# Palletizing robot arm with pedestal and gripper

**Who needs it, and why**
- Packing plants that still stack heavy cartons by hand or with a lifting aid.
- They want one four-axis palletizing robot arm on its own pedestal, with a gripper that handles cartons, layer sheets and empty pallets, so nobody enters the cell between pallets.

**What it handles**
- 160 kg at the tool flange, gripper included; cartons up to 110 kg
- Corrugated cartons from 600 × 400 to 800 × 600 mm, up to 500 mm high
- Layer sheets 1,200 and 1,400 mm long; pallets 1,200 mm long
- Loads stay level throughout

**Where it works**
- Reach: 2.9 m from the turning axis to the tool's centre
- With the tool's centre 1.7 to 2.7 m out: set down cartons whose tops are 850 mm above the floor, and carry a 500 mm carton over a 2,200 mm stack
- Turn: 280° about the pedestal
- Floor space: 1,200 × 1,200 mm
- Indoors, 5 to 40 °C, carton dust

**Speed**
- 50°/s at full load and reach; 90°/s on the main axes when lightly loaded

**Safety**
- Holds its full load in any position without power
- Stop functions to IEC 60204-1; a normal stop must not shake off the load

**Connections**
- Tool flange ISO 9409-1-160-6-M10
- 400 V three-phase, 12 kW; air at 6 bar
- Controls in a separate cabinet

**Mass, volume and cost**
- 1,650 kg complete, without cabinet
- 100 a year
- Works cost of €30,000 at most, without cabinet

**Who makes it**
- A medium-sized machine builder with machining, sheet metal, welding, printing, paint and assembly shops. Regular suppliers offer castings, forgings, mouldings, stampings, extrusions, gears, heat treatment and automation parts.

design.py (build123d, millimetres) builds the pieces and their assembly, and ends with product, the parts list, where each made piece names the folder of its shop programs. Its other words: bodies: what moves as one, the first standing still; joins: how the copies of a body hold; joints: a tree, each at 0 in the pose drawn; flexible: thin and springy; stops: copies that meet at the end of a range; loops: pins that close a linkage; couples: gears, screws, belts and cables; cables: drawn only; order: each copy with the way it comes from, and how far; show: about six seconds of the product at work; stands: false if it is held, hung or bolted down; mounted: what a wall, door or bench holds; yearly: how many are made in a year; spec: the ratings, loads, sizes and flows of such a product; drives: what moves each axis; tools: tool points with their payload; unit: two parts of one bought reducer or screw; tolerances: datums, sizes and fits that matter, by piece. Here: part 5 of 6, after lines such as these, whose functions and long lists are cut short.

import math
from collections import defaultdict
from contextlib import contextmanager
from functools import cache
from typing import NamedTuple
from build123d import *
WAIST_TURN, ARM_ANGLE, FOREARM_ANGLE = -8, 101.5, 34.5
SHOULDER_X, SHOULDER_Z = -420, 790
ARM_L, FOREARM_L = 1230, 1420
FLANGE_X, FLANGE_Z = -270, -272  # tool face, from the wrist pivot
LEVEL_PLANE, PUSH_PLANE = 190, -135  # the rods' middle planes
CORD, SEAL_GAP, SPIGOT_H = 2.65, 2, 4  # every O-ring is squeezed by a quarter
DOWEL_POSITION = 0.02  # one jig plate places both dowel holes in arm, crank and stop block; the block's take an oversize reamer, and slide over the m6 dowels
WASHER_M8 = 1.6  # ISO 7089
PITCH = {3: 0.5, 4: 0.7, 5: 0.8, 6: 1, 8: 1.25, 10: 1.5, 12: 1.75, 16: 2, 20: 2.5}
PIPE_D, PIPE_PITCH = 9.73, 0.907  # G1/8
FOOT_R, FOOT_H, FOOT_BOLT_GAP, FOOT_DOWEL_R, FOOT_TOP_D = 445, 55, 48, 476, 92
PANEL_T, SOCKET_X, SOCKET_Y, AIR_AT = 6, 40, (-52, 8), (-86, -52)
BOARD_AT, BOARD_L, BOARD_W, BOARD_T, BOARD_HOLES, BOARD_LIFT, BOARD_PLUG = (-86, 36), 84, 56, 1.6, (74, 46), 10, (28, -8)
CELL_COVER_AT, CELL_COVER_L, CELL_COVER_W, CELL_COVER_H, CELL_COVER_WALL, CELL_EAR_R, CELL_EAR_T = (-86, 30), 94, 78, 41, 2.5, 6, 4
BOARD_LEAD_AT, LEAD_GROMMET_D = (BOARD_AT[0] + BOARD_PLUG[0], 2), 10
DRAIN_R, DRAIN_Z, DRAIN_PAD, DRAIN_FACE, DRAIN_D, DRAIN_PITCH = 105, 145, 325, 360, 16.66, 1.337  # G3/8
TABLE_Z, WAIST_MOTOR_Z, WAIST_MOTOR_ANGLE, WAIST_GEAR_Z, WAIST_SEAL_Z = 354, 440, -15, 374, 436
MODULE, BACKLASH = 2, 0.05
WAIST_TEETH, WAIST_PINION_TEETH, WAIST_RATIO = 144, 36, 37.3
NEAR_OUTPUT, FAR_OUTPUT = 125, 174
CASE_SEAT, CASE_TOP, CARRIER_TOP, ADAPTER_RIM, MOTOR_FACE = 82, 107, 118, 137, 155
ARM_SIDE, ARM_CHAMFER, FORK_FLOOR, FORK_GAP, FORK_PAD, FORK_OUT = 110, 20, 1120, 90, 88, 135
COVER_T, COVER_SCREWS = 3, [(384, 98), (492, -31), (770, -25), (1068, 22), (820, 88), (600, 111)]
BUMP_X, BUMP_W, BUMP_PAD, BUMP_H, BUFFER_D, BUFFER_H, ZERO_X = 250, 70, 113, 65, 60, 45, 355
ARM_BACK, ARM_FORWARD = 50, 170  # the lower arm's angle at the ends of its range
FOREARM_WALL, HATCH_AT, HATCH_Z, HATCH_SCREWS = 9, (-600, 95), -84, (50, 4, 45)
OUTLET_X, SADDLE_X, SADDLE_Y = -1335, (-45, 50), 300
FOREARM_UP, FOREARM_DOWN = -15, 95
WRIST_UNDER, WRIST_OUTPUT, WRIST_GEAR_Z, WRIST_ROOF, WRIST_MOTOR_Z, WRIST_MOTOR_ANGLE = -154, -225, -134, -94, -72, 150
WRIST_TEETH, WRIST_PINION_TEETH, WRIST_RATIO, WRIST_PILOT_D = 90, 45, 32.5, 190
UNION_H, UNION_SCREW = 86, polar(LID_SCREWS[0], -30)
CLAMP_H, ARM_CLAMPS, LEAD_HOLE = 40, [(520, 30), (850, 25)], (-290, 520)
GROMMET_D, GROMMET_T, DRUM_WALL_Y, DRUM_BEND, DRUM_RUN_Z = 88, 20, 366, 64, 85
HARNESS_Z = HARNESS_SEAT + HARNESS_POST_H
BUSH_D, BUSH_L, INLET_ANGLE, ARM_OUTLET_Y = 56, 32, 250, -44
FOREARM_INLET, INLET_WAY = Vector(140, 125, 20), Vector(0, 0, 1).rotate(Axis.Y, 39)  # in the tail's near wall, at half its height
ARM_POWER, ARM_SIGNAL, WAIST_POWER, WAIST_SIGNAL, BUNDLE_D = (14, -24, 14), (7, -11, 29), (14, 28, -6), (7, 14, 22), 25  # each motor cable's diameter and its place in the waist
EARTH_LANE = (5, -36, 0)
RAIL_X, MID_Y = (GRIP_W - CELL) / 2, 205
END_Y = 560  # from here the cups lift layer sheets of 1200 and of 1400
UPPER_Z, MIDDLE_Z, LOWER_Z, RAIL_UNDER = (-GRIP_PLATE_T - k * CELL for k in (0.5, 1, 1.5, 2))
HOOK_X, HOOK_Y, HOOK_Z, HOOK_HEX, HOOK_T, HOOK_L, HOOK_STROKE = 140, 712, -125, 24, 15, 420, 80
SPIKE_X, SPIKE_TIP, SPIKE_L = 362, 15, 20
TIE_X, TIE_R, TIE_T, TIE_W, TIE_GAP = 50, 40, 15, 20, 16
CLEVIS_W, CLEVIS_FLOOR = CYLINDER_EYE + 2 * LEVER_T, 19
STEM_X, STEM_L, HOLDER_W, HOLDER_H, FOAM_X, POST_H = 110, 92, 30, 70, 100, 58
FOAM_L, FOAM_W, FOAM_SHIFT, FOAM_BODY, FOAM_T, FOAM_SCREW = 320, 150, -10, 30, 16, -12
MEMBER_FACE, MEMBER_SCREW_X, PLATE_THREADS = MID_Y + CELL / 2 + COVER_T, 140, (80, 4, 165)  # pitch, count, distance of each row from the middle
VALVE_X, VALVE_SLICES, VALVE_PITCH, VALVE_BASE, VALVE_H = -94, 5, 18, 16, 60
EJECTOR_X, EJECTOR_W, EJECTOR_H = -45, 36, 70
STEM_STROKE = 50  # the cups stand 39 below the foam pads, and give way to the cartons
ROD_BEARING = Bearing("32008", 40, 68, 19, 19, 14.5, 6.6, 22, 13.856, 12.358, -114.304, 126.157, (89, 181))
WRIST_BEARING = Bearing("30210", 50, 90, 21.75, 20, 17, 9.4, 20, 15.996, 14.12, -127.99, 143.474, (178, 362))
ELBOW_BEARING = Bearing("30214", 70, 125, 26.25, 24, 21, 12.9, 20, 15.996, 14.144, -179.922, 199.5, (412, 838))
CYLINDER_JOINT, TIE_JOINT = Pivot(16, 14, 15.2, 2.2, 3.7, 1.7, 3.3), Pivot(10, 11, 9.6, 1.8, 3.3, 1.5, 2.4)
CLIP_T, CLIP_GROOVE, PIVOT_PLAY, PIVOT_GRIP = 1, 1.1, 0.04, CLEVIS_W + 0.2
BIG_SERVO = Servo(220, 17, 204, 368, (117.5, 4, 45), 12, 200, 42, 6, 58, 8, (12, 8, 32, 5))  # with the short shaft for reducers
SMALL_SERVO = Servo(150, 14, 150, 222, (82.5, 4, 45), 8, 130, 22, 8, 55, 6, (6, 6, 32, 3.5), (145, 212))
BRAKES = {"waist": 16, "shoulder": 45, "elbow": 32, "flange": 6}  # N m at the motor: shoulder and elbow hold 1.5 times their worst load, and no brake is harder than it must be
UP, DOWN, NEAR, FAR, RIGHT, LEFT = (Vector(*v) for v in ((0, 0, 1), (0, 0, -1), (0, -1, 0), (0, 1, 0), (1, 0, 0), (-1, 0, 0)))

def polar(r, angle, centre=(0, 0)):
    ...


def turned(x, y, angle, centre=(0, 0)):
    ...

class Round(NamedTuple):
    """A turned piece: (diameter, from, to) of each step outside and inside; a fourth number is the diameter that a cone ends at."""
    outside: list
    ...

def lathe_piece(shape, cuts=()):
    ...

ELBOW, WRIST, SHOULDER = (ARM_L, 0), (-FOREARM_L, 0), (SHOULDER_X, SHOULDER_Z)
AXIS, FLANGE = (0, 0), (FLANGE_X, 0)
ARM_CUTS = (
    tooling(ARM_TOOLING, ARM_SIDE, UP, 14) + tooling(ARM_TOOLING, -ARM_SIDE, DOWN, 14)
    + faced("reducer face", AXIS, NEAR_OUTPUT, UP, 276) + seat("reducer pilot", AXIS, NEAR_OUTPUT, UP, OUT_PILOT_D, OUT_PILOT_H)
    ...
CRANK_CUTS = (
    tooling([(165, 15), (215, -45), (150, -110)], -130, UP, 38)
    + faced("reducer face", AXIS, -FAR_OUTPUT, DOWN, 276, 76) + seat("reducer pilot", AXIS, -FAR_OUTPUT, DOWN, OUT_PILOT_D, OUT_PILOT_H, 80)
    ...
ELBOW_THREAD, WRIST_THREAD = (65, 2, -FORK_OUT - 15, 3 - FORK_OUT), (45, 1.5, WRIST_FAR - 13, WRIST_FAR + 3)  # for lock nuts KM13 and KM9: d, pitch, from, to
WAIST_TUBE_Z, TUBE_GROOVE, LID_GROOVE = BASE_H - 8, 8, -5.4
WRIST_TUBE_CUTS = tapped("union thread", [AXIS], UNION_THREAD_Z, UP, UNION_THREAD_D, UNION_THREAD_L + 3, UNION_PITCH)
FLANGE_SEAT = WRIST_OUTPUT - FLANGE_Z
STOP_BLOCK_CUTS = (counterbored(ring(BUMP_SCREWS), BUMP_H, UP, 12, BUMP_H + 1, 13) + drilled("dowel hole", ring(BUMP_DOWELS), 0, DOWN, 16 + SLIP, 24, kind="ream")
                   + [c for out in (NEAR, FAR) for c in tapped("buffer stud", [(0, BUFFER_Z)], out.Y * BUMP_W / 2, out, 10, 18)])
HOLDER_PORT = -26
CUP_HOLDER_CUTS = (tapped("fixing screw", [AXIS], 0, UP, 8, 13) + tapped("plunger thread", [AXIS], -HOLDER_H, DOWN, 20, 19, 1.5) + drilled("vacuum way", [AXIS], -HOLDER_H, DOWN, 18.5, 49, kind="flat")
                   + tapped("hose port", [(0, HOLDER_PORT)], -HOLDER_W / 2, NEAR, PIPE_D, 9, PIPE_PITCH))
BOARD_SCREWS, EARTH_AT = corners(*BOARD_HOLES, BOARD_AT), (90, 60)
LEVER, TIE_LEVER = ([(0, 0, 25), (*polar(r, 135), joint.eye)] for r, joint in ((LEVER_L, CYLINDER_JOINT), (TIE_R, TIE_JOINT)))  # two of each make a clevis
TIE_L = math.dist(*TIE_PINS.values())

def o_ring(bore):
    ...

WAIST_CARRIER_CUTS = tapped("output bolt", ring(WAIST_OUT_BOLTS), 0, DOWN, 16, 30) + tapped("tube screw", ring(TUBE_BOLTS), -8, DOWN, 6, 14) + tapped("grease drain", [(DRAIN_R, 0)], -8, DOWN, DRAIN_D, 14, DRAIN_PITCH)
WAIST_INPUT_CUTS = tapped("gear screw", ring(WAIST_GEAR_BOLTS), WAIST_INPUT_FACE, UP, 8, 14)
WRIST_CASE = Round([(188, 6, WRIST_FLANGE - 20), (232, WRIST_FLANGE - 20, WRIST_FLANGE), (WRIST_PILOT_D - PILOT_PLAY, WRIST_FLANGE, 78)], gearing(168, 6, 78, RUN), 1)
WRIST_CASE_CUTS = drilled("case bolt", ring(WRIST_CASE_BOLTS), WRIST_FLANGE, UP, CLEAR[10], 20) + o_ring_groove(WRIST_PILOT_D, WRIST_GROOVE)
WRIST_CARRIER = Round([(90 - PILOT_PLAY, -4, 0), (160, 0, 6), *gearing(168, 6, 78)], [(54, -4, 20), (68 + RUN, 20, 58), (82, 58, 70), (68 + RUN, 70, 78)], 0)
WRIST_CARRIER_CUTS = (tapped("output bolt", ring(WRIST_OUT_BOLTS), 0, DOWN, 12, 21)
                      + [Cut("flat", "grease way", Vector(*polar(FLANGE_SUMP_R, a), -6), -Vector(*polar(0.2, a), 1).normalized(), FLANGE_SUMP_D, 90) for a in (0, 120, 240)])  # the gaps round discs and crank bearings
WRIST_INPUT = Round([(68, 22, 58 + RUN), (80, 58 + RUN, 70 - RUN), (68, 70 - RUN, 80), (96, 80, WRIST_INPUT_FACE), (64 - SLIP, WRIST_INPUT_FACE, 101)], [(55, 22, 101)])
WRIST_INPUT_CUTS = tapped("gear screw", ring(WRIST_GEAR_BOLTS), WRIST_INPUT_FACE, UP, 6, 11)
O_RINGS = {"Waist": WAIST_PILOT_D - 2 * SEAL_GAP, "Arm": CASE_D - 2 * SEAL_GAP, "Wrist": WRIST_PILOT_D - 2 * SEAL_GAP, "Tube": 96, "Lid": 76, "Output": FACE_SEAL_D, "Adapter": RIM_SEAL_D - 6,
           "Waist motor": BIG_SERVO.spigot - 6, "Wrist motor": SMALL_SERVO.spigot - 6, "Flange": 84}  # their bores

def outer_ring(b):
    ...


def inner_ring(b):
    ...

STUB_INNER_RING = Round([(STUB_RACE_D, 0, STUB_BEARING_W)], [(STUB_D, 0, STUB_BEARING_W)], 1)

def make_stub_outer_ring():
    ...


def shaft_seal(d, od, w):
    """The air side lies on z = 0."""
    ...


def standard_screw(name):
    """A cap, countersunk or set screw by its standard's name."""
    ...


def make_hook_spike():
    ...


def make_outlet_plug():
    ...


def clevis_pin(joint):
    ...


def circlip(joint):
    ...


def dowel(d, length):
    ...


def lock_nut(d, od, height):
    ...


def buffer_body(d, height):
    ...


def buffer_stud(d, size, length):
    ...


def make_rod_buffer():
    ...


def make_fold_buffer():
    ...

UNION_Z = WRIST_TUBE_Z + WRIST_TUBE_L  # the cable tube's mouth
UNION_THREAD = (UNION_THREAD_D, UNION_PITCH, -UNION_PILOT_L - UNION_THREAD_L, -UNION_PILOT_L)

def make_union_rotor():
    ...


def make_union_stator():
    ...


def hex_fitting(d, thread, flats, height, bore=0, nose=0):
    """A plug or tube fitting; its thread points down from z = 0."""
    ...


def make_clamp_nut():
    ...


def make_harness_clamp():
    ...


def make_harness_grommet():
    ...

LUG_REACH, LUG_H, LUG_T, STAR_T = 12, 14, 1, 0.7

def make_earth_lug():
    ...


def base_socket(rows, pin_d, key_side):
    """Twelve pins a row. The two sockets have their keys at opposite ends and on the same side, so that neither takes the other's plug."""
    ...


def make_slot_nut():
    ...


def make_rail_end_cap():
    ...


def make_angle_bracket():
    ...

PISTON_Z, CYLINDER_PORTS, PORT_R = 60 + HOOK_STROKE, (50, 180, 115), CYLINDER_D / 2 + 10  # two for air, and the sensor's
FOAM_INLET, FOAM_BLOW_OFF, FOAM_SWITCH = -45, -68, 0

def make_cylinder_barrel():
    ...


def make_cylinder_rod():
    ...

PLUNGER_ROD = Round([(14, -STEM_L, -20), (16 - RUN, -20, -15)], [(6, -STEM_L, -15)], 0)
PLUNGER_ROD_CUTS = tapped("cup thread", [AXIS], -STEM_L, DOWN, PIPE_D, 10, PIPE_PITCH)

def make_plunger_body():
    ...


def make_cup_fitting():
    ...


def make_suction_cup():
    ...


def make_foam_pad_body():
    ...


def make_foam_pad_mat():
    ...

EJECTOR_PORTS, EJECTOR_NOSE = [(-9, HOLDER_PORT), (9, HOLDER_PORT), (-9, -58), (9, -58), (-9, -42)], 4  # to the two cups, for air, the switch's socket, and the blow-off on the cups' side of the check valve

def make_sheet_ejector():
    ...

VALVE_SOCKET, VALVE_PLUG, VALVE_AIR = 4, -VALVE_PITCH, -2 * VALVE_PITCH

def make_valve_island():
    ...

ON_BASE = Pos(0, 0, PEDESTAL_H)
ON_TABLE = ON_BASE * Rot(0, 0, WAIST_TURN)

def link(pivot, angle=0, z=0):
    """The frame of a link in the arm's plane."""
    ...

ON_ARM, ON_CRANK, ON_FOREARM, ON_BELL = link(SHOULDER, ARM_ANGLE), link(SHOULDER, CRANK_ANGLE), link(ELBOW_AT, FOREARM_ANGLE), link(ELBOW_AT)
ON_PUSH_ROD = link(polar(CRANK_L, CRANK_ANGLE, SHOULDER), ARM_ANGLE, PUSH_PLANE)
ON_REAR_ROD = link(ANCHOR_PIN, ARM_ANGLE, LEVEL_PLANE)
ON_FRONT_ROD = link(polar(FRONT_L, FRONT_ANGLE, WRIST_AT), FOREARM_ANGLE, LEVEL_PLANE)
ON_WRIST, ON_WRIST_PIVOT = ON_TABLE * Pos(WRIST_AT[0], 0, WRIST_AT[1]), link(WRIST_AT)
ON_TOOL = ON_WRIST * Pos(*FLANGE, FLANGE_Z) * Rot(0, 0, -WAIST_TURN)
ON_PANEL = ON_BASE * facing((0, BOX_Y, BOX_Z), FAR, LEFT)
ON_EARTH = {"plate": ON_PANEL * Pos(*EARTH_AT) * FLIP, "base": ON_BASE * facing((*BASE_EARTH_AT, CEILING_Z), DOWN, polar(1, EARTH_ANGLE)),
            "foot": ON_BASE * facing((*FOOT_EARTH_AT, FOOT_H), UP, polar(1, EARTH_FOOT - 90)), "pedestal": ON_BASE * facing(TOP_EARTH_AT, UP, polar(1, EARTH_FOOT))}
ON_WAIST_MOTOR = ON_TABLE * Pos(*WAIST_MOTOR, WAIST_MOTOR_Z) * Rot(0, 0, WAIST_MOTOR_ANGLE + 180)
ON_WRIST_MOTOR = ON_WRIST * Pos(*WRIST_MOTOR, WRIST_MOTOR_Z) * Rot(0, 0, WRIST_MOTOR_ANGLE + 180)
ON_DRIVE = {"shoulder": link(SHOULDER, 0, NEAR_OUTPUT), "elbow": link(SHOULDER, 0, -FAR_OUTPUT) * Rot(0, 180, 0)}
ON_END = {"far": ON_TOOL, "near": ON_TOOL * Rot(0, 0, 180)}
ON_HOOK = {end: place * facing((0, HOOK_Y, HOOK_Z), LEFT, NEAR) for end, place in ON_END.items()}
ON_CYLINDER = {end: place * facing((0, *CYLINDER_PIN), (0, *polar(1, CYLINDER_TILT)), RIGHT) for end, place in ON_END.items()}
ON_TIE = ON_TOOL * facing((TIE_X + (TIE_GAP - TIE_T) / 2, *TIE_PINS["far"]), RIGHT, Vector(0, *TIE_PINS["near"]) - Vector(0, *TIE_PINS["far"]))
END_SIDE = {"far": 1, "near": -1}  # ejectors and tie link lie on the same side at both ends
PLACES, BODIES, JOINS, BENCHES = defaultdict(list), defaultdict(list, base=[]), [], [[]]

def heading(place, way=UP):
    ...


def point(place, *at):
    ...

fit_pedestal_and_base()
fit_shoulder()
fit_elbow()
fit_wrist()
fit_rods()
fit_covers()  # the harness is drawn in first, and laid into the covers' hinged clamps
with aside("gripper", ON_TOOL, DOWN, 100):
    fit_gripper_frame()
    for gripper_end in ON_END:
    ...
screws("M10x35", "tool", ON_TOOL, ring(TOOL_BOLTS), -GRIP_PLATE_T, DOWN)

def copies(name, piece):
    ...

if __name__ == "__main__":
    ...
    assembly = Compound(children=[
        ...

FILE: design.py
        *copies("Wrist reducer case", lathe_piece(WRIST_CASE, WRIST_CASE_CUTS)),  # Wrist reducer case
        *copies("Wrist reducer carrier", lathe_piece(WRIST_CARRIER, WRIST_CARRIER_CUTS)),  # Wrist reducer carrier
        *copies("Wrist reducer input", lathe_piece(WRIST_INPUT, WRIST_INPUT_CUTS)),  # Wrist reducer input
        *copies("Bearing 32008 outer ring", outer_ring(ROD_BEARING)),  # Bearing 32008 outer ring
        *copies("Bearing 32008 inner ring", inner_ring(ROD_BEARING)),  # Bearing 32008 inner ring
        *copies("Bearing 30210 outer ring", outer_ring(WRIST_BEARING)),  # Bearing 30210 outer ring
        *copies("Bearing 30210 inner ring", inner_ring(WRIST_BEARING)),  # Bearing 30210 inner ring
        *copies("Bearing 30214 outer ring", outer_ring(ELBOW_BEARING)),  # Bearing 30214 outer ring
        *copies("Bearing 30214 inner ring", inner_ring(ELBOW_BEARING)),  # Bearing 30214 inner ring
        *copies("Bearing NU210 outer ring", make_stub_outer_ring()),  # Bearing NU210 outer ring
        *copies("Bearing NU210 inner ring", lathe_piece(STUB_INNER_RING)),  # Bearing NU210 inner ring
        *copies("Rotary union rotor", make_union_rotor()),  # Rotary union rotor
        *copies("Rotary union stator", make_union_stator()),  # Rotary union stator
        *copies("Shaft seal 50x68", shaft_seal(50, 68, 7)),  # Shaft seal 50x68
        *copies("Shaft seal 50x72", shaft_seal(50, 72, 8)),  # Shaft seal 50x72
        *copies("Shaft seal 60x80", shaft_seal(60, 80, 8)),  # Shaft seal 60x80
        *copies("Shaft seal 60x90", shaft_seal(60, 90, 8)),  # Shaft seal 60x90
        *copies("Shaft seal 80x100", shaft_seal(80, 100, 10)),  # Shaft seal 80x100
        *copies("Shaft seal 100x120", shaft_seal(100, 120, 12)),  # Shaft seal 100x120
        *copies("Dowel 16x40", dowel(16, 40)),  # Dowel 16x40
        *copies("Dowel 10x24", dowel(10, 24)),  # Dowel 10x24
        *copies("Elbow lock nut", lock_nut(65, 85, 12)),  # Elbow lock nut
        *copies("Wrist lock nut", lock_nut(45, 65, 10)),  # Wrist lock nut
        *copies("Grease plug", hex_fitting(PIPE_D, 8, 19, 10)),  # Grease plug
        *copies("Outlet plug", make_outlet_plug()),  # Outlet plug
        *copies("Large buffer", buffer_body(BUFFER_D, BUFFER_H)),  # Large buffer
        *copies("Large buffer stud", buffer_stud(BUFFER_D, 10, 15)),  # Large buffer stud
        *copies("Drain fitting", hex_fitting(DRAIN_D, 9, 20, 6, 12, 12)),  # Drain fitting
        *copies("Drain plug", hex_fitting(DRAIN_D, 11, 19, 7)),  # Drain plug
        *copies("Air inlet", hex_fitting(16, 12, 22, 6, 10, 14)),  # Air inlet
        *copies("Hose fitting", hex_fitting(PIPE_D, 6, 13, 6, 6, 9)),  # Hose fitting
        *copies("Board spacer", lathe_piece(Round([(6, 0, BOARD_LIFT)], [(3.2, 0, BOARD_LIFT)], 0))),  # Board spacer
        *copies("Hook bush", lathe_piece(Round([(23, 0, 30)], [(20, 0, 30)], 0.3))),  # Hook bush
        *copies("Tie bush", lathe_piece(Round([(12, 0, TIE_T)], [(TIE_JOINT.d, 0, TIE_T)], 0.2))),  # Tie bush
        *copies("Hook spike", make_hook_spike()),  # Hook spike
        *copies("Angle bracket", make_angle_bracket()),  # Angle bracket
        *copies("Rail end cap", make_rail_end_cap()),  # Rail end cap
        *copies("Sheet ejector", make_sheet_ejector()),  # Sheet ejector
        *copies("Washer M8", lathe_piece(Round([(16, 0, WASHER_M8)], [(8.4, 0, WASHER_M8)], 0))),  # Washer M8
        *copies("Harness clamp", make_harness_clamp()),  # Harness clamp
        *copies("Clamp nut", make_clamp_nut()),  # Clamp nut
        *copies("Power socket", base_socket(2, 4, 1)),  # Power socket
        *copies("Signal socket", base_socket(4, 1.6, -1)),  # Signal socket
        *copies("Cylinder pin", clevis_pin(CYLINDER_JOINT)),  # Cylinder pin
        *copies("Cylinder circlip", circlip(CYLINDER_JOINT)),  # Cylinder circlip
        *copies("Tie pin", clevis_pin(TIE_JOINT)),  # Tie pin
        *copies("Tie circlip", circlip(TIE_JOINT)),  # Tie circlip
        *copies("Slot nut", make_slot_nut()),  # Slot nut
        *copies("Cylinder barrel", make_cylinder_barrel()),  # Cylinder barrel
        *copies("Cylinder rod", make_cylinder_rod()),  # Cylinder rod
        *copies("Cup fitting", make_cup_fitting()),  # Cup fitting
        *copies("Suction cup", make_suction_cup()),  # Suction cup

        *copies("Foam pad body", make_foam_pad_body()),  # Foam pad body
        *copies("Foam pad mat", make_foam_pad_mat()),  # Foam pad mat
        *copies("Valve island", make_valve_island()),  # Valve island
        *copies("Push rod buffer", make_rod_buffer()),  # Push rod buffer
        *copies("Rear rod buffer", make_rod_buffer()),  # Rear rod buffer
        *copies("Fold buffer", make_fold_buffer()),  # Fold buffer
        *copies("Waist O-ring", o_ring(O_RINGS["Waist"])),  # Waist O-ring
        *copies("Arm O-ring", o_ring(O_RINGS["Arm"])),  # Arm O-ring
        *copies("Wrist O-ring", o_ring(O_RINGS["Wrist"])),  # Wrist O-ring
        *copies("Tube O-ring", o_ring(O_RINGS["Tube"])),  # Tube O-ring
        *copies("Lid O-ring", o_ring(O_RINGS["Lid"])),  # Lid O-ring
        *copies("Output O-ring", o_ring(O_RINGS["Output"])),  # Output O-ring
        *copies("Adapter O-ring", o_ring(O_RINGS["Adapter"])),  # Adapter O-ring
        *copies("Waist motor O-ring", o_ring(O_RINGS["Waist motor"])),  # Waist motor O-ring
        *copies("Wrist motor O-ring", o_ring(O_RINGS["Wrist motor"])),  # Wrist motor O-ring
        *copies("Flange O-ring", o_ring(O_RINGS["Flange"])),  # Flange O-ring
        *copies("Plunger body", make_plunger_body()),  # Plunger body
        *copies("Plunger rod", lathe_piece(PLUNGER_ROD, PLUNGER_ROD_CUTS)),  # Plunger rod
        *copies("Cable bush", lathe_piece(Round([(BUSH_D, -BUSH_L, 0)], [(44, -BUSH_L, 0)], 2))),  # Cable bush
        *copies("Bundle grommet", lathe_piece(Round([(BUSH_D, -BUSH_L, 0)], [(BUNDLE_D, -BUSH_L, 0)], 2))),  # Bundle grommet
        *copies("Harness grommet", make_harness_grommet()),  # Harness grommet
        *copies("Tube bush", lathe_piece(Round([(GROMMET_D, -BUSH_L, 0)], [(80, -BUSH_L, 0)], 1.5))),  # Tube bush
        *copies("Lead grommet", lathe_piece(Round([(LEAD_GROMMET_D, 0, PANEL_T)], [(4, 0, PANEL_T)]))),  # Lead grommet
        *copies("Earth lug", make_earth_lug()),  # Earth lug
        *copies("Earth lock washer", lathe_piece(Round([(11, 0, STAR_T)], [(6.4, 0, STAR_T)], 0))),  # Earth lock washer
        *copies("Cap screw M3x16", standard_screw("ISO4762 M3x16")),  # Cap screw M3x16
        *copies("Cap screw M4x10", standard_screw("ISO4762 M4x10")),  # Cap screw M4x10
        *copies("Cap screw M4x12", standard_screw("ISO4762 M4x12")),  # Cap screw M4x12
        *copies("Cap screw M6x8", standard_screw("ISO4762 M6x8")),  # Cap screw M6x8
        *copies("Cap screw M6x12", standard_screw("ISO4762 M6x12")),  # Cap screw M6x12
        *copies("Cap screw M6x16", standard_screw("ISO4762 M6x16")),  # Cap screw M6x16
        *copies("Cap screw M6x20", standard_screw("ISO4762 M6x20")),  # Cap screw M6x20
        *copies("Cap screw M6x25", standard_screw("ISO4762 M6x25")),  # Cap screw M6x25
        *copies("Cap screw M8x16", standard_screw("ISO4762 M8x16")),  # Cap screw M8x16
        *copies("Cap screw M8x20", standard_screw("ISO4762 M8x20")),  # Cap screw M8x20
        *copies("Cap screw M8x25", standard_screw("ISO4762 M8x25")),  # Cap screw M8x25
        *copies("Cap screw M8x30", standard_screw("ISO4762 M8x30")),  # Cap screw M8x30
        *copies("Cap screw M8x35", standard_screw("ISO4762 M8x35")),  # Cap screw M8x35
        *copies("Cap screw M8x40", standard_screw("ISO4762 M8x40")),  # Cap screw M8x40
        *copies("Cap screw M8x50", standard_screw("ISO4762 M8x50")),  # Cap screw M8x50
        *copies("Cap screw M8x60", standard_screw("ISO4762 M8x60")),  # Cap screw M8x60
        *copies("Cap screw M8x70", standard_screw("ISO4762 M8x70")),  # Cap screw M8x70
        *copies("Cap screw M8x80", standard_screw("ISO4762 M8x80")),  # Cap screw M8x80
        *copies("Cap screw M8x180", standard_screw("ISO4762 M8x180")),  # Cap screw M8x180
        *copies("Cap screw M10x25", standard_screw("ISO4762 M10x25")),  # Cap screw M10x25
        *copies("Cap screw M10x35", standard_screw("ISO4762 M10x35")),  # Cap screw M10x35
        *copies("Cap screw M10x40", standard_screw("ISO4762 M10x40")),  # Cap screw M10x40
        *copies("Cap screw M12x35", standard_screw("ISO4762 M12x35")),  # Cap screw M12x35
        *copies("Cap screw M12x45", standard_screw("ISO4762 M12x45")),  # Cap screw M12x45
        *copies("Cap screw M12x50", standard_screw("ISO4762 M12x50")),  # Cap screw M12x50
        *copies("Cap screw M12x70", standard_screw("ISO4762 M12x70")),  # Cap screw M12x70
        *copies("Cap screw M16x55", standard_screw("ISO4762 M16x55")),  # Cap screw M16x55
        *copies("Cap screw M16x120", standard_screw("ISO4762 M16x120")),  # Cap screw M16x120
        *copies("Cap screw M20x80", standard_screw("ISO4762 M20x80")),  # Cap screw M20x80
        *copies("Countersunk screw M4x10", standard_screw("ISO10642 M4x10")),  # Countersunk screw M4x10
        *copies("Countersunk screw M4x16", standard_screw("ISO10642 M4x16")),  # Countersunk screw M4x16
        *copies("Countersunk screw M6x16", standard_screw("ISO10642 M6x16")),  # Countersunk screw M6x16
        *copies("Countersunk screw M6x20", standard_screw("ISO10642 M6x20")),  # Countersunk screw M6x20
        *copies("Set screw M6x12", standard_screw("ISO4026 M6x12")),  # Set screw M6x12
        *copies("Set screw M12x30", standard_screw("ISO4026 M12x30")),  # Set screw M12x30
    ])

# ---------------------------------------------------------------- product

CREAM, LIGHT_GREY, SLATE, BLACK, ANODISED = "#fbeedd paint", "#dcdada paint", "#45454f paint", "#2b2b2e paint", "#2b2b2e anodised"


def made(folder, material, finish, *threads):
    return {"folder": folder, "material": material, "finish": finish, **({"threads": list(threads)} if threads else {})}


def bought(name, material, finish, grams, *threads):
    return {"bought": name, "material": material, "finish": finish, "grams": grams, **({"threads": list(threads)} if threads else {})}


def thread(d, pitch, z0, z1, male=True):
    return {"male": male, "d": d, "pitch": pitch, "from": [0, 0, z0], "to": [0, 0, z1]}


def threads_of(cuts):
    return [{"male": False, "d": c.d, "pitch": c.pitch, "from": list(c.at), "to": list(c.at - c.out * c.thread)} for c in cuts if c.kind == "tap"]


def dowel_holes(cuts):
    return {"features": [{"at": [round(v, 3) for v in c.at - c.out * c.depth / 2], "d": c.d, "size": "H7", "position": DOWEL_POSITION} for c in cuts if c.name == "dowel hole"]}


def servo_pieces(size, servo, name, grams):
    parts = zip(("housing", "stator", "rotor", "brake", "encoder"), ("aluminium", "steel", "steel", "steel", "PC"), (BLACK, "copper", "bright steel", "zinc steel", "black plastic"), grams)
    end = thread(servo.end_screw, PITCH[servo.end_screw], -servo.tip, 20 - servo.tip, False)
    return {**{f"{size} servo {part}": bought(name, *rest, *[end] * (part == "rotor")) for part, *rest in parts},
            f"{size} servo key": bought("parallel key DIN6885 A {} x {} x {}, steel C45".format(*servo.key), "steel C45", "bright steel", round(math.prod(servo.key[:3]) * 0.0074))}


def reducer_pieces(axis, name, grams, output, gear=()):
    return {f"{axis} reducer case": bought(name, "steel", "#c3c8dc paint" if axis == "Waist" else "ground steel", grams[0]),
            f"{axis} reducer carrier": bought(name, "steel", "ground steel", grams[1], *threads_of(output)),
            f"{axis} reducer input": bought(name, "steel", "ground steel", grams[2], *threads_of(gear))}


def gear_pieces(axis, size, teeth, grams):
    return {f"{axis} {part}": bought(f"ground spur {part} for hollow reducer size {size}, module {MODULE}, {count} teeth, 59 HRC, ISO 1328 grade 6", "case-hardening steel 16MnCr5", "ground steel", weight)
            for part, count, weight in zip(("centre gear", "pinion"), teeth, grams)}


def pivot_pieces(name, joint, grams):
    return {f"{name} pin": bought(f"hardened hinge pin {joint.d} x {CLEVIS_W + 4} with head and circlip groove", "steel C45", "blackened steel", grams[0]),
            f"{name} circlip": {**bought(f"shaft circlip DIN 471 {joint.d} x {CLIP_T}, groove {joint.groove} x {CLIP_GROOVE}", "spring steel", "blackened steel", grams[1]), "flexible": True}}


def hinge(name, on, moves, place, limits=None, **words):
    return {"name": name, "type": "hinge", "on": on, "moves": moves, "at": point(place), "axis": heading(place), **({"range": list(limits)} if limits else {}), **words}


def loop(between, place):
    return {"between": between, "at": point(place), "axis": heading(place)}


def drive(joint, size, number, rated, peak, speed):
    return {"joint": joint, "by": [f"{size} servo stator-{number}", f"{size} servo rotor-{number}"], "rated": rated, "peak": peak, "speed": speed, "brake": True}


def leg(body, place, *points):
    """The part of a cable that lies on one body, as straight runs."""
    return body, [(place * Pos(*p)).position for p in points]


def cable(d, finish, *legs):
    """A cable whose corners are rounded to ten diameters, or as far as the runs allow; between two legs it hangs free."""
    through = []
    for body, points in legs:
        runs = [b - a for a, b in zip(points, points[1:])]
        bends = [0, *(math.tan(math.radians(a.get_angle(b)) / 2) for a, b in zip(runs, runs[1:])), 0]
        room = [run.length / (a + b + 1e-9) for run, a, b in zip(runs, bends, bends[1:])]
        backs = [0, *(bend * min(10 * d, a, b) for bend, a, b in zip(bends[1:], room, room[1:])), 0]
        for start, run, first, last in zip(points, runs, backs, backs[1:]):
            way = run.normalized()
            stations = (first, run.length - last) if run.length - first - last > 1 else (first,) if last else (run.length,)
            through += [[body, [round(v, 2) for v in start + way * s], [round(v, 4) for v in way]] for s in stations]
    return {"d": d, "finish": finish, "through": through}


def beside(lane, *points):
    """The points of one lane of a bundle. The lane is its offset from the middle line's first run, and follows each bend."""
    points, offset = [Vector(p) for p in points], Vector(lane)
    ways, found = [(b - a).normalized() for a, b in zip(points, points[1:])], []
    for p, a, b in zip(points, ways[:1] + ways, ways + ways[-1:]):
        mitre = (a + b).normalized()
        found.append(p + offset - a * (offset.dot(mitre) / a.dot(mitre)))
        offset -= mitre * (2 * offset.dot(mitre))
    return found


def in_bundle(lane, *points):
    """As beside, for a lane given to the left of the first run and across the arm."""
    way = (Vector(points[1]) - Vector(points[0])).normalized()
    left = UP.cross(way).normalized()
    return beside(left * lane[0] + way.cross(left) * lane[1], *points)


# The harness runs straight and still from the drum's wall to the hanger, 45 above the pedestal. Only the 0.58 m from the hanger's grommet to the holder's twists,
# in one bend and up the axis through two bushes: 280 degrees a metre, in greased robot cable and hose made for 360.
DRUM_WAY = [(0, 0, WAIST_TUBE_Z), (0, 0, DRUM_RUN_Z + DRUM_BEND), (0, DRUM_BEND, DRUM_RUN_Z), (0, DRUM_WALL_Y + 2, DRUM_RUN_Z)]
HARNESS_TOP = HARNESS_Z + GROMMET_T
LOOP_W, LOOP_TOP = 170, 900  # the shoulder's loop hangs free for 0.67 m between two grommets that are never more than 0.48 m apart


def through_base(terminal, x, z, depth=PANEL_T - 20):
    """From the connector plate, through the hanger, to the lane (x, z) in the waist's cable tube."""
    pin = (ON_BASE.inverse() * ON_PANEL * Pos(*terminal, depth)).position
    *way, mouth = beside((*turned(x, -z, WAIST_TURN), 0), *DRUM_WAY)
    run = FAR * ((pin - mouth).length ** 2 / (4 * (pin - mouth).Y))  # two equal bends
    return leg("base", ON_BASE, pin, pin - run, mouth + run, *way[::-1])


def to_lug(name, rise):
    """The last run down into an earth lug's barrel."""
    return leg("base", ON_EARTH[name], *((LUG_REACH, 0, STAR_T + LUG_H + gap) for gap in (rise, 0)))[1]


def base_earth_lead():
    d, *lane = EARTH_LANE
    *in_box, corner = through_base(POWER_PINS[1], *lane)[1][:4]
    inside = Vector(corner.X, DRUM_WALL_Y - 3 * GROMMET_T, corner.Z)
    return cable(d, EARTH, ("base", [*in_box, inside, *to_lug("base", to_lug("base", 0)[1].Z - corner.Z - 20)]))


def up_the_arm(terminal, lane, *depth):
    """The bundle for wrist and tool, from the connector plate to the forearm's outlet, with a slack loop at shoulder, elbow and wrist."""
    cover, hatch = COVER_T + CLAMP_H - ARM_SIDE, HATCH_Z + CLAMP_H
    return (through_base(terminal, -lane[0], lane[1], *depth),
            leg("turntable", link(AXIS), *in_bundle(lane, (0, HARNESS_Z, 0), (0, LOOP_TOP, 0), (-LOOP_W, LOOP_TOP, 0), (-LOOP_W, LOOP_TOP - LOOP_W / 2, 0))),
            leg("lower arm", ON_ARM, *in_bundle(lane, (*polar(172, INLET_ANGLE), 0), (*polar(-80, INLET_ANGLE), 0), (250, 30, 0), *((x + s, y, cover) for x, y in ARM_CLAMPS for s in (-50, 50)), (1070, ARM_OUTLET_Y + 4, 0), (FORK_FLOOR - 2, ARM_OUTLET_Y - 2, 0), (1170, -102, 10))),
            leg("forearm", ON_FOREARM, *in_bundle(lane, FOREARM_INLET + INLET_WAY * 70 + NEAR * 90, FOREARM_INLET + INLET_WAY * 70, FOREARM_INLET - INLET_WAY * 70, (-60, 180, 0),
                                                  *((HATCH_AT[0] + s, HATCH_AT[1], hatch) for s in (60, -60)), (-1200, -15, 0), (OUTLET_X, -15, 0), (OUTLET_X, 105, 0))))


def plug(body, motor, servo, side):
    """The last run into a motor's power socket (-1) or encoder socket (1)."""
    return leg(body, motor, *((side * 0.1 * servo.body, -servo.body / 2 - gap, 0.84 * servo.length) for gap in (30, 28)))


def arm_motor_cable(d, x, z, finish, terminal, axis, side):
    s, lead, crest = 1 if axis == "shoulder" else -1, (LEAD_HOLE[0], LEAD_HOLE[1] + 9 * side), HARNESS_TOP + 72 + x
    return cable(d, finish, through_base(terminal, x, s * z),
                 leg("turntable", link(AXIS), (x, HARNESS_Z, s * z), (x, HARNESS_TOP, s * z), (x, crest, s * z), (x / 2 - 85, crest, s * z), (*lead, s * (z + 70)), (*lead, s * 350),
                     (SHOULDER_X + 20 * side, 595, s * 460), (SHOULDER_X + 20 * side, 595, s * 530)),
                 plug("turntable", ON_DRIVE[axis] * Pos(0, 0, MOTOR_FACE), BIG_SERVO, s * side))


def waist_motor_cable(d, x, z, finish, terminal, side):
    before, socket = (point(ON_TABLE.inverse() * ON_WAIST_MOTOR, 0.1 * side * BIG_SERVO.body, -BIG_SERVO.body / 2 - gap, 0.84 * BIG_SERVO.length) for gap in (88, 28))
    crest = HARNESS_TOP + 57 + 9 * side
    return cable(d, finish, through_base(terminal, x, z),
                 leg("turntable", ON_TABLE, (x, -z, HARNESS_Z), (x, -z, HARNESS_TOP), (x, -z, crest), (x + 60 - 10 * side, 170 + 12 * side, crest), before, socket))


def wrist_motor_cable(d, finish, terminal, lane, side):
    riser = point(ON_WRIST.inverse() * ON_WRIST_MOTOR, 0.1 * side * SMALL_SERVO.body, -145)[:2]
    return cable(d, finish, *up_the_arm(terminal, lane),
                 leg("wrist", ON_WRIST, (-155, -30 - 6 * side, 85), (-185, -45 - 6 * side, -60), (-330, -70 - 8 * side, -60), (*riser, -60), (*riser, 72)),
                 plug("wrist", ON_WRIST_MOTOR, SMALL_SERVO, side))


VALVE_UNDER, VALVE_FRONT, HOSE_Z, LEAD_Z, FEED_Z = LOWER_Z - 26, MEMBER_FACE + VALVE_H, -121, -131, -143


def tool_cables(d, finish, terminal, lane, x, *depth):
    """One run to the rotary union's stator, and one from its rotor to the valve island."""
    y = 1.6 * lane[1]
    return (cable(d, finish, *up_the_arm(terminal, lane, *depth), leg("wrist", ON_WRIST, *((FLANGE_X, y, UNION_Z + UNION_H + gap) for gap in (40, 0)))),
            cable(d, finish, leg("tool", ON_TOOL, (0, y, UNION_Z + UNION_THREAD[2] - FLANGE_Z), (0, y, FEED_Z), (x, 110 + 2 * y, FEED_Z), (x, VALVE_FRONT - 10, FEED_Z), (x, VALVE_FRONT - 10, VALVE_UNDER - VALVE_SOCKET))))


def from_island(x, row, level, y):
    """Down from a row of ports under the valve island, and along the gripper to y."""
    return (x, VALVE_FRONT - row, VALVE_UNDER), (x, VALVE_FRONT - row, level), (x, y, level)


def to_cylinder(d, finish, name, port, *points):
    return cable(d, finish, leg("tool", ON_TOOL, *points), leg(f"{name} cylinder", ON_CYLINDER[name], *((-END_SIDE[name] * gap, PORT_R, CYLINDER_PORTS[port]) for gap in (28, 7))))


def to_pad(d, finish, x, row, level, y):
    return cable(d, finish, leg("tool", ON_TOOL, *from_island(x, row, level, y), (-8, y, level)))


def to_ejector(d, finish, s, port, *points):
    x, z = EJECTOR_PORTS[port]
    return cable(d, finish, leg("tool", ON_TOOL, *points, *((EJECTOR_X + x, s * y, MIDDLE_Z + z) for y in (HOSE_Y, END_Y - EJECTOR_W / 2 - EJECTOR_NOSE))))


def cup_hoses(s):
    """One of the two climbs over the piston rod and the tie link."""
    short, long = ([(x, s * y, MIDDLE_Z + HOLDER_PORT) for y in (END_Y - HOLDER_W / 2 - 15, HOSE_Y)] for x in (-STEM_X, STEM_X))
    return to_ejector(6, AIR, s, 0, *short), to_ejector(6, AIR, s, 1, *long, *((x, s * HOSE_Y, UPPER_Z) for x in (STEM_X, EJECTOR_X + EJECTOR_PORTS[1][0])))


POWER, SIGNAL, AIR, EARTH = "black rubber", "#3a3a40 plastic", "#2c3a5c plastic", "#8fb020 plastic"
POWER_PINS, SIGNAL_PINS = ([(SOCKET_X + 45 - 18 * k, y) for k in range(6)] for y in SOCKET_Y)
HOSE_Y = END_Y - 60
# The cabinet with controller, drives and safety relay stands apart
# Rails: 400 V three-phase, 32 A, from the mains through a circuit breaker and two contactors to four servo drives; 24 V 10 A from the cabinet's supply
#   for brakes, tool and controller, buffered for 5 s; 5 V 0.2 A from each drive for its encoder; 3.6 V 0.4 mA from the lithium cell on the backup board; air at 6 bar.
# Waist, shoulder, elbow motors, 26 A, and 56 A for under a second at each start: drives 1 to 3 (70 A), lower socket, cables of 14 mm (4 x 4 and 2 x 1 mm2).
# Wrist motor, 5.5 A and 16 A peak: drive 4 (20 A), lower socket, cable of 10 mm (4 x 1.5 and 2 x 0.5 mm2).
# Brakes, 16, 45, 32 and 6 N m from waist to flange, 24 V 1.3 A each, closed by springs: each drive's safe brake output, on the pair in its motor's cable.
# Encoders with the windings' thermistors: each drive's feedback input, upper socket, shielded cables of 7 mm; the backup board's lead joins them at that socket.
# Valve island, 24 V 0.5 A: fieldbus master, upper socket, cable of 8 mm; air by the hose of 10 mm; both cross the flange in the rotary union; on by hoses of 6 mm.
#   Its 5/2 valves work hooks, pads and sheet ejectors, and stay as they are without power; one 3/2 valve blows the cups off the sheet, the other the pads off the carton.
# Vacuum sensors of the two foam pads, vacuum switches of the two ejectors, and the cylinders' position sensors: the island's inputs, leads of 4 mm. The arm lifts only on their signal.
# The lower socket carries 4 x (3 phases + 2 for the brake) and earth, the upper one 4 x (6 + shield) and 4 + shield for the tool.
# Stop buttons on cabinet and pendant, and the gate of the cell's fence: timed safety relay, stop category 1 (IEC 60204-1). Its instant contacts start the drives' monitored
#   ramp (SS1), on the path and inside the limits of the grip; speeds are set so that it takes 1.5 s at most.
#   The brakes close at standstill; after 2 s the delayed contacts open the drives' torque-off inputs and both contactors, and free the gate's lock. Air and the tool's 24 V stay on.
#   The lock is sprung shut, and gets current to open only when both foam pads' sensors read no vacuum; a handle inside always opens it.
#   If the mains fail, the drives ramp down on their DC link's capacitor module. Only the axis of a drive that trips is stopped by its brake.
# Earth: from the lower socket by leads of 4 mm2 to a screw on the connector plate and to one in the base, on from the base's far foot to the pedestal,
#   and by the fourth core of each motor cable to the link that carries the motor.
# Each lead ends in a keyed plug with its own gland, and the harness lies untwisted at the middle of the waist's range; plugs and twist are left out
CABLES = [
    cable(5, EARTH, leg("base", ON_PANEL, (*POWER_PINS[0], PANEL_T - 20), (*POWER_PINS[0], -45), (112, 0, -55), *((EARTH_AT[0] + LUG_REACH, EARTH_AT[1], z) for z in (-50, -STAR_T - LUG_H)))),
    base_earth_lead(),
    cable(5, EARTH, ("base", [*to_lug("foot", 20)[::-1], *to_lug("pedestal", 20 + FOOT_H)])),
    cable(4, SIGNAL, leg("base", ON_PANEL, *((BOARD_LEAD_AT[0], BOARD_AT[1] + BOARD_PLUG[1], z) for z in (PANEL_T + BOARD_LIFT + BOARD_T, CELL_COVER_H)),
                         (*BOARD_LEAD_AT, CELL_COVER_H), (*BOARD_LEAD_AT, -32), (*SIGNAL_PINS[5], -32), (*SIGNAL_PINS[5], PANEL_T - 20))),
    arm_motor_cable(*ARM_POWER, POWER, POWER_PINS[3], "shoulder", -1),
    arm_motor_cable(*ARM_SIGNAL, SIGNAL, SIGNAL_PINS[4], "shoulder", 1),
    arm_motor_cable(*ARM_POWER, POWER, POWER_PINS[2], "elbow", -1),
    arm_motor_cable(*ARM_SIGNAL, SIGNAL, SIGNAL_PINS[0], "elbow", 1),
    waist_motor_cable(*WAIST_POWER, POWER, POWER_PINS[5], -1),
    waist_motor_cable(*WAIST_SIGNAL, SIGNAL, SIGNAL_PINS[1], 1),
    wrist_motor_cable(10, POWER, POWER_PINS[4], (-5, -5), -1),
    wrist_motor_cable(7, SIGNAL, SIGNAL_PINS[2], (-5, 5), 1),
    *tool_cables(8, SIGNAL, SIGNAL_PINS[3], (5, -5), VALVE_X - VALVE_PLUG),
    *tool_cables(10, AIR, AIR_AT, (5, 5), VALVE_X - VALVE_AIR, PANEL_T - 12),
    cable(12, "white plastic", leg("base", ON_BASE, (DRAIN_R, 0, WAIST_TUBE_Z - 18), (DRAIN_R, 0, DRAIN_Z), (DRAIN_PAD - 18, 0, DRAIN_Z))),  # the waist's old grease, from under the reducer to the plug
    *(to_pad(6, AIR, x, 35, HOSE_Z, s * (MID_Y + port)) for s, port, x in ((1, FOAM_INLET, -54), (1, FOAM_BLOW_OFF, -61), (-1, FOAM_BLOW_OFF, -70), (-1, FOAM_INLET, -77))),
    *(to_pad(4, SIGNAL, x, 24, LEAD_Z, s * (MID_Y + FOAM_SWITCH)) for s, x in ((1, -54), (-1, -62))),
    *(to_cylinder(6, AIR, "near", port, *from_island(x, 35, HOSE_Z, y)) for port, x, y in ((0, -84, -260), (1, -117, -385))),
    to_cylinder(4, SIGNAL, "near", 2, *from_island(-72, 24, LEAD_Z, -330)),
    to_cylinder(6, AIR, "far", 0, (-54, VALVE_FRONT, -98), (-54, VALVE_FRONT + 1.5, -98)),
    to_cylinder(6, AIR, "far", 1, (-77, VALVE_FRONT, -96), (-77, 390, -96)),
    to_cylinder(4, SIGNAL, "far", 2, (-62, VALVE_FRONT, -84), (-62, 335, -84)),
    to_ejector(6, AIR, -1, 2, *from_island(-125, 35, HOSE_Z, -405)),
    to_ejector(4, SIGNAL, -1, 3, *from_island(-80, 24, LEAD_Z, -440)),
    to_ejector(6, AIR, -1, 4, *from_island(-133, 35, HOSE_Z, -420)),
    to_ejector(6, AIR, 1, 2, (-112, VALVE_FRONT, -95), (-112, 400, -95)),
    to_ejector(4, SIGNAL, 1, 3, (-94, VALVE_FRONT, -95), (-94, 400, -95)),
    to_ejector(6, AIR, 1, 4, (-128, VALVE_FRONT, -88), (-128, 400, -88)),
    *cup_hoses(1),
    *cup_hoses(-1),
]
UNION = "rotary union for air, 10 mm tube, 10 bar, rotor thread M36x1.5 with pilot, with slip ring of 8 ways for 24 V 2 A and fieldbus"
CYLINDER = "round air cylinder 63 x 80 with extended rod, bushed pivot eyes of 16, pilot check valves and position sensor, 1870 N at 6 bar"
CUP = "vacuum suction cup 50 mm, flat, nitrile, G1/8 male, 66 N"
PLUNGER = "vacuum level compensator M20x1.5, stroke 50, G1/8, with sealing ring and inner spring of 12 to 18 N"
FOAM_PAD = f"vacuum area gripper {FOAM_L} x {FOAM_W} with multi-stage ejector, check valves, blow-off port, vacuum sensor and foam mat of four cells, 2300 N at -0.6 bar"

product = {
    "name": "Four-axis palletizing robot arm on a pedestal, with frame gripper",
    "yearly": 100,
    "pieces": {
        "Floor plate": made("floor_plate", "mild steel S235", LIGHT_GREY),
        "Column": made("column", "mild steel S235", LIGHT_GREY),
        "Top plate": made("top_plate", "mild steel S235", LIGHT_GREY),
        "Base": made("base", "cast iron", CREAM),
        "Connector plate": made("connector_plate", "aluminium 5052-H32", CREAM),
        "Backup board": made("backup_board", "FR4", "green plastic"),
        "Cell cover": made("cell_cover", "PA12", "white plastic"),
        "Waist stop": made("waist_stop", "structural steel S355", "blackened steel"),
        "Waist dog": made("waist_dog", "steel C45", CREAM),
        "Harness holder": made("harness_holder", "aluminium 6061-T6", "aluminium"),
        "Harness post": made("harness_post", "aluminium 6061-T6", "aluminium"),
        "Harness hanger": made("harness_hanger", "aluminium 6061-T6", "aluminium"),
        "Waist cable tube": made("waist_cable_tube", "steel C45", "bright steel"),
        "Waist pinion washer": made("waist_pinion_washer", "steel C45", "blackened steel"),
        "Turntable": made("turntable", "ductile iron", CREAM),
        "Motor adapter": made("motor_adapter", "cast iron", CREAM),
        "Lower arm": made("lower_arm", "ductile iron", CREAM),
        "Near arm cover": made("near_arm_cover", "aluminium 5052-H32", CREAM),
        "Far arm cover": made("far_arm_cover", "aluminium 5052-H32", CREAM),
        "Stop block": made("stop_block", "steel C45", CREAM),
        "Zero block": made("zero_block", "steel C45", "blackened steel"),
        "Stub shaft": made("stub_shaft", "alloy steel 42CrMo4", "bright steel"),
        "Crank": made("crank", "ductile iron", CREAM),
        "Push rod": made("push_rod", "ductile iron", CREAM),
        "Rear rod": made("rear_rod", "aluminium A356", CREAM),
        "Bell crank": made("bell_crank", "aluminium A356", CREAM),
        "Bell crank sleeve": made("bell_crank_sleeve", "steel C45", "bright steel"),
        "Hub cap": made("hub_cap", "aluminium 6061-T6", CREAM),
        "Rod end": made("rod_end", "aluminium A356", SLATE),
        "Rod tube": made("rod_tube", "aluminium 6061-T6", SLATE),
        "Rod pin": made("rod_pin", "alloy steel 42CrMo4", "zinc steel"),
        "Rod spacer": made("rod_spacer", "steel C45", "bright steel"),
        "Rod collar": made("rod_collar", "alloy steel 42CrMo4", "bright steel"),
        "End washer": made("end_washer", "steel C45", "zinc steel"),
        "Forearm": made("forearm", "aluminium A356", CREAM),
        "Forearm hatch": made("forearm_hatch", "aluminium 5052-H32", CREAM),
        "Elbow shaft": made("elbow_shaft", "alloy steel 42CrMo4", "bright steel", thread(*ELBOW_THREAD)),
        "Elbow sleeve": made("elbow_sleeve", "steel C45", "bright steel"),
        "Elbow collar": made("elbow_collar", "alloy steel 42CrMo4", "bright steel"),
        "Elbow seal cap": made("elbow_seal_cap", "aluminium 6061-T6", "aluminium"),
        "Wrist shaft": made("wrist_shaft", "alloy steel 42CrMo4", "blackened steel", thread(*WRIST_THREAD)),
        "Wrist sleeve": made("wrist_sleeve", "steel C45", "bright steel"),
        "Wrist collar": made("wrist_collar", "alloy steel 42CrMo4", "bright steel"),
        "Wrist seal cap": made("wrist_seal_cap", "aluminium 6061-T6", "aluminium"),
        "Wrist housing": made("wrist_housing", "aluminium A356", CREAM),
        "Wrist lid": made("wrist_lid", "aluminium 6061-T6", ANODISED),
        "Wrist pinion washer": made("wrist_pinion_washer", "steel C45", "blackened steel"),
        "Wrist cable tube": made("wrist_cable_tube", "steel C45", "bright steel", *threads_of(WRIST_TUBE_CUTS)),
        "Tool flange": made("tool_flange", "aluminium 7075-T6", ANODISED),
        "Flange zero block": made("flange_zero_block", "steel C45", "zinc steel"),
        "Centring ring": made("centring_ring", "aluminium 6061-T6", "aluminium"),
        "Gripper plate": made("gripper_plate", "aluminium 6061-T6", "aluminium"),
        "Gripper rail": made("gripper_rail", "aluminium 6063-T6", ANODISED),
        "Middle cross member": made("middle_cross_member", "aluminium 6063-T6", "aluminium"),
        "Member cover": made("member_cover", "aluminium 5052-H32", "aluminium"),
        "End cross member": made("end_cross_member", "aluminium 6063-T6", "aluminium"),
        "Hook shaft": made("hook_shaft", "steel C45", "#a8642a paint"),
        "Hook arm": made("hook_arm", "aluminium 6061-T6", "#8f9098 paint"),
        "Hook lever": made("hook_lever", "structural steel S355", "blackened steel"),
        "Tie lever": made("tie_lever", "structural steel S355", "blackened steel"),
        "Tie link": made("tie_link", "structural steel S355", BLACK),
        "Hook bearing block": made("hook_bearing_block", "aluminium 6061-T6", ANODISED),
        "Cylinder mount": made("cylinder_mount", "aluminium 6061-T6", ANODISED),
        "Foam pad post": made("foam_pad_post", "aluminium 6061-T6", "aluminium"),
        "Cup holder": made("cup_holder", "aluminium 6061-T6", "aluminium", *threads_of(CUP_HOLDER_CUTS)),
        **servo_pieces("Large", BIG_SERVO, "AC servo motor 400 V 7.5 kW, 48 N m at 1500 rpm, 119 N m peak, 3000 rpm at most, with oil seal, 24 V brake sprung for its axis ({waist}, {shoulder} or {elbow} N m), absolute encoder and PTC thermal protector".format(**BRAKES), (6500, 15000, 9000, 4200, 300)),
        **servo_pieces("Small", SMALL_SERVO, "AC servo motor 400 V 2 kW, 9.5 N m at 2000 rpm, 28 N m peak, 3500 rpm at most, with oil seal, 24 V brake of {flange} N m, absolute encoder and PTC thermal protector".format(**BRAKES), (2200, 4500, 2000, 1100, 200)),
        **reducer_pieces("Waist", "hollow cycloidal reducer size 500C, ratio 37.3, 4900 N m, with main bearings and seals", (42000, 88000, 5000), WAIST_CARRIER_CUTS, WAIST_INPUT_CUTS),
        **reducer_pieces("Arm", "cycloidal reducer size 500N, ratio 159, 4900 N m, with main bearings and seals", (17000, 37000, 1000), ()),
        **reducer_pieces("Wrist", "hollow cycloidal reducer size 50C, ratio 32.5, 490 N m, with main bearings and seals", (5500, 8500, 900), WRIST_CARRIER_CUTS, WRIST_INPUT_CUTS),
        **gear_pieces("Waist", "500C", (WAIST_TEETH, WAIST_PINION_TEETH), (10050, 920)),
        **gear_pieces("Wrist", "50C", (WRIST_TEETH, WRIST_PINION_TEETH), (3100, 1220)),
        **{f"Bearing {b.name} {part} ring": bought(f"taper roller bearing {b.name}, {b.bore} x {b.od} x {b.width}", "bearing steel 100Cr6", "ground steel", grams)
           for b in (ROD_BEARING, WRIST_BEARING, ELBOW_BEARING) for part, grams in zip(("outer", "inner"), b.grams)},
        **{f"Shaft seal {d}x{od}": bought(f"rotary shaft seal {d} x {od} x {w}, type A, nbr", "rubber", "black rubber", grams)
           for d, od, w, grams in ((50, 68, 7, 26), (50, 72, 8, 37), (60, 80, 8, 39), (60, 90, 8, 60), (80, 100, 10, 62), (100, 120, 12, 91))},
        **{name: {"bought": f"{standard} {name.split()[-1]}"} for kind, standard in (("Cap screw", "ISO4762"), ("Countersunk screw", "ISO10642"), ("Set screw", "ISO4026"))
           for name in PLACES if name.startswith(kind)},
        "Dowel 16x40": {"bought": "ISO2338 16x40"},
        "Dowel 10x24": {"bought": "ISO2338 10x24"},
        "Elbow lock nut": bought("shaft lock nut KM13, M65x2, self-locking", "steel C45", "blackened steel", 200, thread(65, 2, 0, 12, False)),
        "Wrist lock nut": bought("shaft lock nut KM9, M45x1.5, self-locking", "steel C45", "blackened steel", 120, thread(45, 1.5, 0, 10, False)),
        **pivot_pieces("Cylinder", CYLINDER_JOINT, (76, 0.76)),
        **pivot_pieces("Tie", TIE_JOINT, (30, 0.4)),
        "Slot nut": bought("T-slot nut for profile, slot 8, M8, drop-in with ball, steel", "mild steel", "zinc steel", 12.6, thread(8, PITCH[8], 1.2, -6.4, False)),
        "Grease plug": bought("taper screw plug R1/8, brass, hexagon head", "brass", "brass", 16, thread(PIPE_D, PIPE_PITCH, 0, -8)),
        "Outlet plug": bought("taper screw plug DIN906 R1/8, steel, hexagon socket 5", "steel", "zinc steel", 3.6, thread(PIPE_D, PIPE_PITCH, 0, -8)),
        "Large buffer": bought("polyurethane stop buffer 60 x 45, stud M10", "TPU", "black rubber", 130),
        "Large buffer stud": bought("polyurethane stop buffer 60 x 45, stud M10", "steel", "blackened steel", 75, thread(10, PITCH[10], 0, -15)),
        "Drain fitting": bought("push-in connector R3/8 for 12 mm tube, with hexagon socket", "brass", "nickel", 32, thread(DRAIN_D, DRAIN_PITCH, 0, -9)),
        "Drain plug": bought("taper screw plug R3/8, brass, hexagon head", "brass", "brass", 34, thread(DRAIN_D, DRAIN_PITCH, 0, -11)),

        **{f"Bearing NU210 {part} ring": bought("cylindrical roller bearing NU210, 50 x 90 x 20", "bearing steel 100Cr6", "ground steel", grams) for part, grams in (("outer", 360), ("inner", 125))},
        "Rotary union rotor": bought(UNION, "stainless steel 304", "bright steel", 450, thread(*UNION_THREAD)),
        "Rotary union stator": bought(UNION, "aluminium", ANODISED, 400),
        "Push rod buffer": bought("hard polyurethane buffer pad 110 x 44 x 18 on a steel back, black", "steel", "#34323e plastic", 200),
        "Rear rod buffer": bought("hard polyurethane buffer pad 110 x 44 x 18 on a steel back, natural", "steel", "#d9c8ae plastic", 200),
        "Fold buffer": bought("hard polyurethane buffer pad 110 x 44 x 12 with steel eyes, natural", "TPU", "#d9c8ae plastic", 75),
        **{f"{place} O-ring": {"bought": f"ORING {bore}x{CORD}"} for place, bore in O_RINGS.items()},
        "Harness clamp": bought("hinged harness clamp, bore 26, with steel stud M6", "aluminium", BLACK, 28, thread(6, PITCH[6], 0, -12)),
        "Harness grommet": bought("split multi-hole cable grommet 88 x 20 with strain relief, EPDM", "rubber", "black rubber", 120),
        "Cable bush": bought("split cable grommet 56 x 44 x 32, EPDM", "rubber", "black rubber", 34),
        "Tube bush": bought("split cable protection bush 88 x 80 x 32, nylon", "PA6", "black plastic", 38),
        "Lead grommet": bought("split cable grommet 10 x 4 x 6 with strain relief, EPDM", "rubber", "black rubber", 0.5),
        "Bundle grommet": bought("split cable grommet 56 x 25 x 32 with strain relief, EPDM", "rubber", "black rubber", 70),
        "Earth lug": bought("crimp ring terminal M6 for 4 mm2, angled, tinned copper", "copper", "nickel", 3),
        "Earth lock washer": bought("serrated lock washer DIN6798 A 6.4", "spring steel", "zinc steel", 0.4),
        "Clamp nut": {"bought": "ISO4032 M6"},
        "Power socket": bought("heavy-duty bulkhead connector size 24B, modular inserts, 24 poles and earth, 690 V 40 A, key A", "aluminium", "grey paint", 340),
        "Signal socket": bought("heavy-duty bulkhead connector size 24B, shielded insert, 48 poles, 50 V 10 A, key B", "aluminium", "grey paint", 300),
        "Air inlet": bought("push-in pneumatic bulkhead fitting M16x1.5, 10 mm tube, 10 bar", "brass", "nickel", 35, thread(16, 1.5, 0, -12)),
        "Hose fitting": bought("compact push-in connector G1/8 for 6 mm tube, 15 high, 10 bar", "brass", "nickel", 9, thread(PIPE_D, PIPE_PITCH, 0, -6)),
        "Board spacer": bought("spacer sleeve 6 x 3.2 x 10, nylon", "PA6", "white plastic", 0.3),
        "Hook bush": bought("wrapped plain bush 20 x 23 x 30, PTFE-lined", "steel", "bronze", 23),
        "Tie bush": bought("wrapped plain bush 10 x 12 x 15, PTFE-lined", "steel", "bronze", 4),
        "Hook spike": bought("set screw with cone point, DIN 914, M8 x 20", "steel", "blackened steel", 6, thread(8, PITCH[8], 0, 3.6 - SPIKE_L)),
        "Angle bracket": bought("die-cast angle bracket 40 x 40 for profile, slot 8", "aluminium", "aluminium", 42),
        "Rail end cap": bought("end cap 40 x 80 for profile, slot 8, with ribbed peg, nylon, black", "PA6", "#2b2b2e plastic", 12),
        "Sheet ejector": bought("vacuum ejector, 6 bar, two ports for 6 mm tube, with check valve, blow-off port and vacuum switch 24 V 0.5 W", "aluminium", BLACK, 190),
        "Washer M8": {"bought": "ISO7089 M8"},
        "Cylinder barrel": bought(CYLINDER, "aluminium", BLACK, 900),
        "Cylinder rod": bought(CYLINDER, "stainless steel 304", "blackened steel", 900),
        "Plunger body": bought(PLUNGER, "brass", "nickel", 75, thread(20, 1.5, 0, 16)),
        "Plunger rod": bought(PLUNGER, "stainless steel 304", "bright steel", 70, *threads_of(PLUNGER_ROD_CUTS)),
        "Cup fitting": bought(CUP, "brass", "nickel", 12.3, thread(PIPE_D, PIPE_PITCH, 0, 7.5)),
        "Suction cup": {**bought(CUP, "nitrile rubber", "black rubber", 7.9), "flexible": True},
        "Foam pad body": bought(FOAM_PAD, "aluminium", "#2c3a5c paint", 2300),
        "Foam pad mat": bought(FOAM_PAD, "foam", "#77787f plastic", 50),
        "Valve island": bought("pneumatic valve island 24 V 8 W: three bistable 5/2 valves, two normally closed 3/2 blow-off valves and a fieldbus node with eight inputs", "aluminium", BLACK, 780),
    },
    "bodies": dict(BODIES),
    "tolerances": {"Lower arm": dowel_holes(ARM_CUTS), "Crank": dowel_holes(CRANK_CUTS), "Stop block": dowel_holes(STOP_BLOCK_CUTS)},
    # Seals, grommets, plain bushes, end caps and dowels are sold oversize for their seats, and are drawn as they sit in them
    # Every screw is of class 10.9 or 12.9 and is set with thread-locking compound, which is not listed as a join
    "joins": JOINS,
    # Buffers stand 1 degree beyond each range of waist, shoulder and elbow.
    # The controller also keeps 31 to 151 degrees between crank and lower arm, and pads stand beyond these; the two ranges are listed as if each stood alone
    "joints": [
        hinge("waist", "base", "turntable", ON_TABLE * Pos(0, 0, TABLE_Z), (-53, 271)),
        hinge("shoulder", "turntable", "lower arm", ON_ARM, (ARM_BACK - ARM_ANGLE, ARM_FORWARD - ARM_ANGLE), after={"elbow": -12.5}),
        hinge("elbow", "turntable", "crank", ON_CRANK * Pos(0, 0, -FAR_OUTPUT), (FOREARM_UP - FOREARM_ANGLE, FOREARM_DOWN - FOREARM_ANGLE), after={"shoulder": 26}),
        hinge("forearm pivot", "lower arm", "forearm", ON_FOREARM, (-81, 39)),
        hinge("push rod pivot", "crank", "push rod", ON_PUSH_ROD, (-39, 81)),
        hinge("rear rod pivot", "turntable", "rear rod", ON_REAR_ROD, (ARM_BACK - ARM_ANGLE, ARM_FORWARD - ARM_ANGLE)),
        hinge("bell crank pivot", "lower arm", "bell crank", ON_BELL * Pos(0, 0, LEVEL_PLANE), (ARM_ANGLE - ARM_FORWARD, ARM_ANGLE - ARM_BACK)),
        hinge("wrist pivot", "forearm", "wrist", ON_WRIST_PIVOT, (FOREARM_ANGLE - FOREARM_DOWN, FOREARM_ANGLE - FOREARM_UP)),
        hinge("front rod pivot", "bell crank", "front rod", ON_FRONT_ROD * Pos(FOREARM_L, 0), (FOREARM_UP - FOREARM_ANGLE, FOREARM_DOWN - FOREARM_ANGLE)),
        hinge("flange", "wrist", "tool", ON_TOOL * Pos(0, 0, FLANGE_SEAT), (-360, 360)),
        hinge("waist gear", "turntable", "waist gear", ON_TABLE * Pos(0, 0, WAIST_GEAR_Z)),
        hinge("waist rotor", "turntable", "waist rotor", ON_WAIST_MOTOR),
        *(hinge(f"{axis} rotor", "turntable", f"{axis} rotor", link(SHOULDER, 0, z)) for axis, z in (("shoulder", NEAR_OUTPUT + MOTOR_FACE), ("elbow", -FAR_OUTPUT - MOTOR_FACE))),
        hinge("wrist gear", "wrist", "wrist gear", ON_WRIST * Pos(*FLANGE, WRIST_GEAR_Z)),
        hinge("wrist rotor", "wrist", "wrist rotor", ON_WRIST_MOTOR),
        *(joint for end in ON_END for joint in (
            hinge(f"{end} cylinder pivot", "tool", f"{end} cylinder", ON_CYLINDER[end] * Rot(0, 90, 0), (-3, 3)),
            {**hinge(f"{end} hook stroke", f"{end} cylinder", f"{end} piston", ON_CYLINDER[end] * Pos(0, 0, PISTON_Z), (-HOOK_STROKE, 0)), "type": "slide"},
            hinge(f"{end} hook", "tool", f"{end} hook", ON_HOOK[end], (-91, 0)))),
        hinge("tie link pivot", "far hook", "tie link", ON_TIE, (-91, 0)),
        *({**hinge(f"cup {k} lift", "tool", f"cup {k}", place * Pos(0, 0, -30), (0, STEM_STROKE)), "type": "slide"} for k, place in enumerate(PLACES["Plunger body"], 1)),
    ],
    "loops": [
        loop(["push rod", "forearm"], ON_PUSH_ROD * Pos(ARM_L, 0)),
        loop(["rear rod", "bell crank"], ON_REAR_ROD * Pos(ARM_L, 0)),
        loop(["front rod", "wrist"], ON_FRONT_ROD),
        loop(["tie link", "near hook"], ON_TIE * Pos(TIE_L, 0)),
        *(loop([f"{end} piston", f"{end} hook"], ON_HOOK[end] * Pos(*LEVER[1][:2])) for end in ON_END),
    ],
    "stops": [{"joint": f"{end} hook stroke", "at": at, "between": [f"Cylinder rod-{k}", f"Cylinder barrel-{k}"]} for k, end in enumerate(ON_END, 1) for at in (-HOOK_STROKE, 0)]
    + [{"joint": f"cup {k} lift", "at": at, "between": [f"Plunger rod-{k}", f"Plunger body-{k}"]} for k in range(1, 5) for at in (0, STEM_STROKE)],
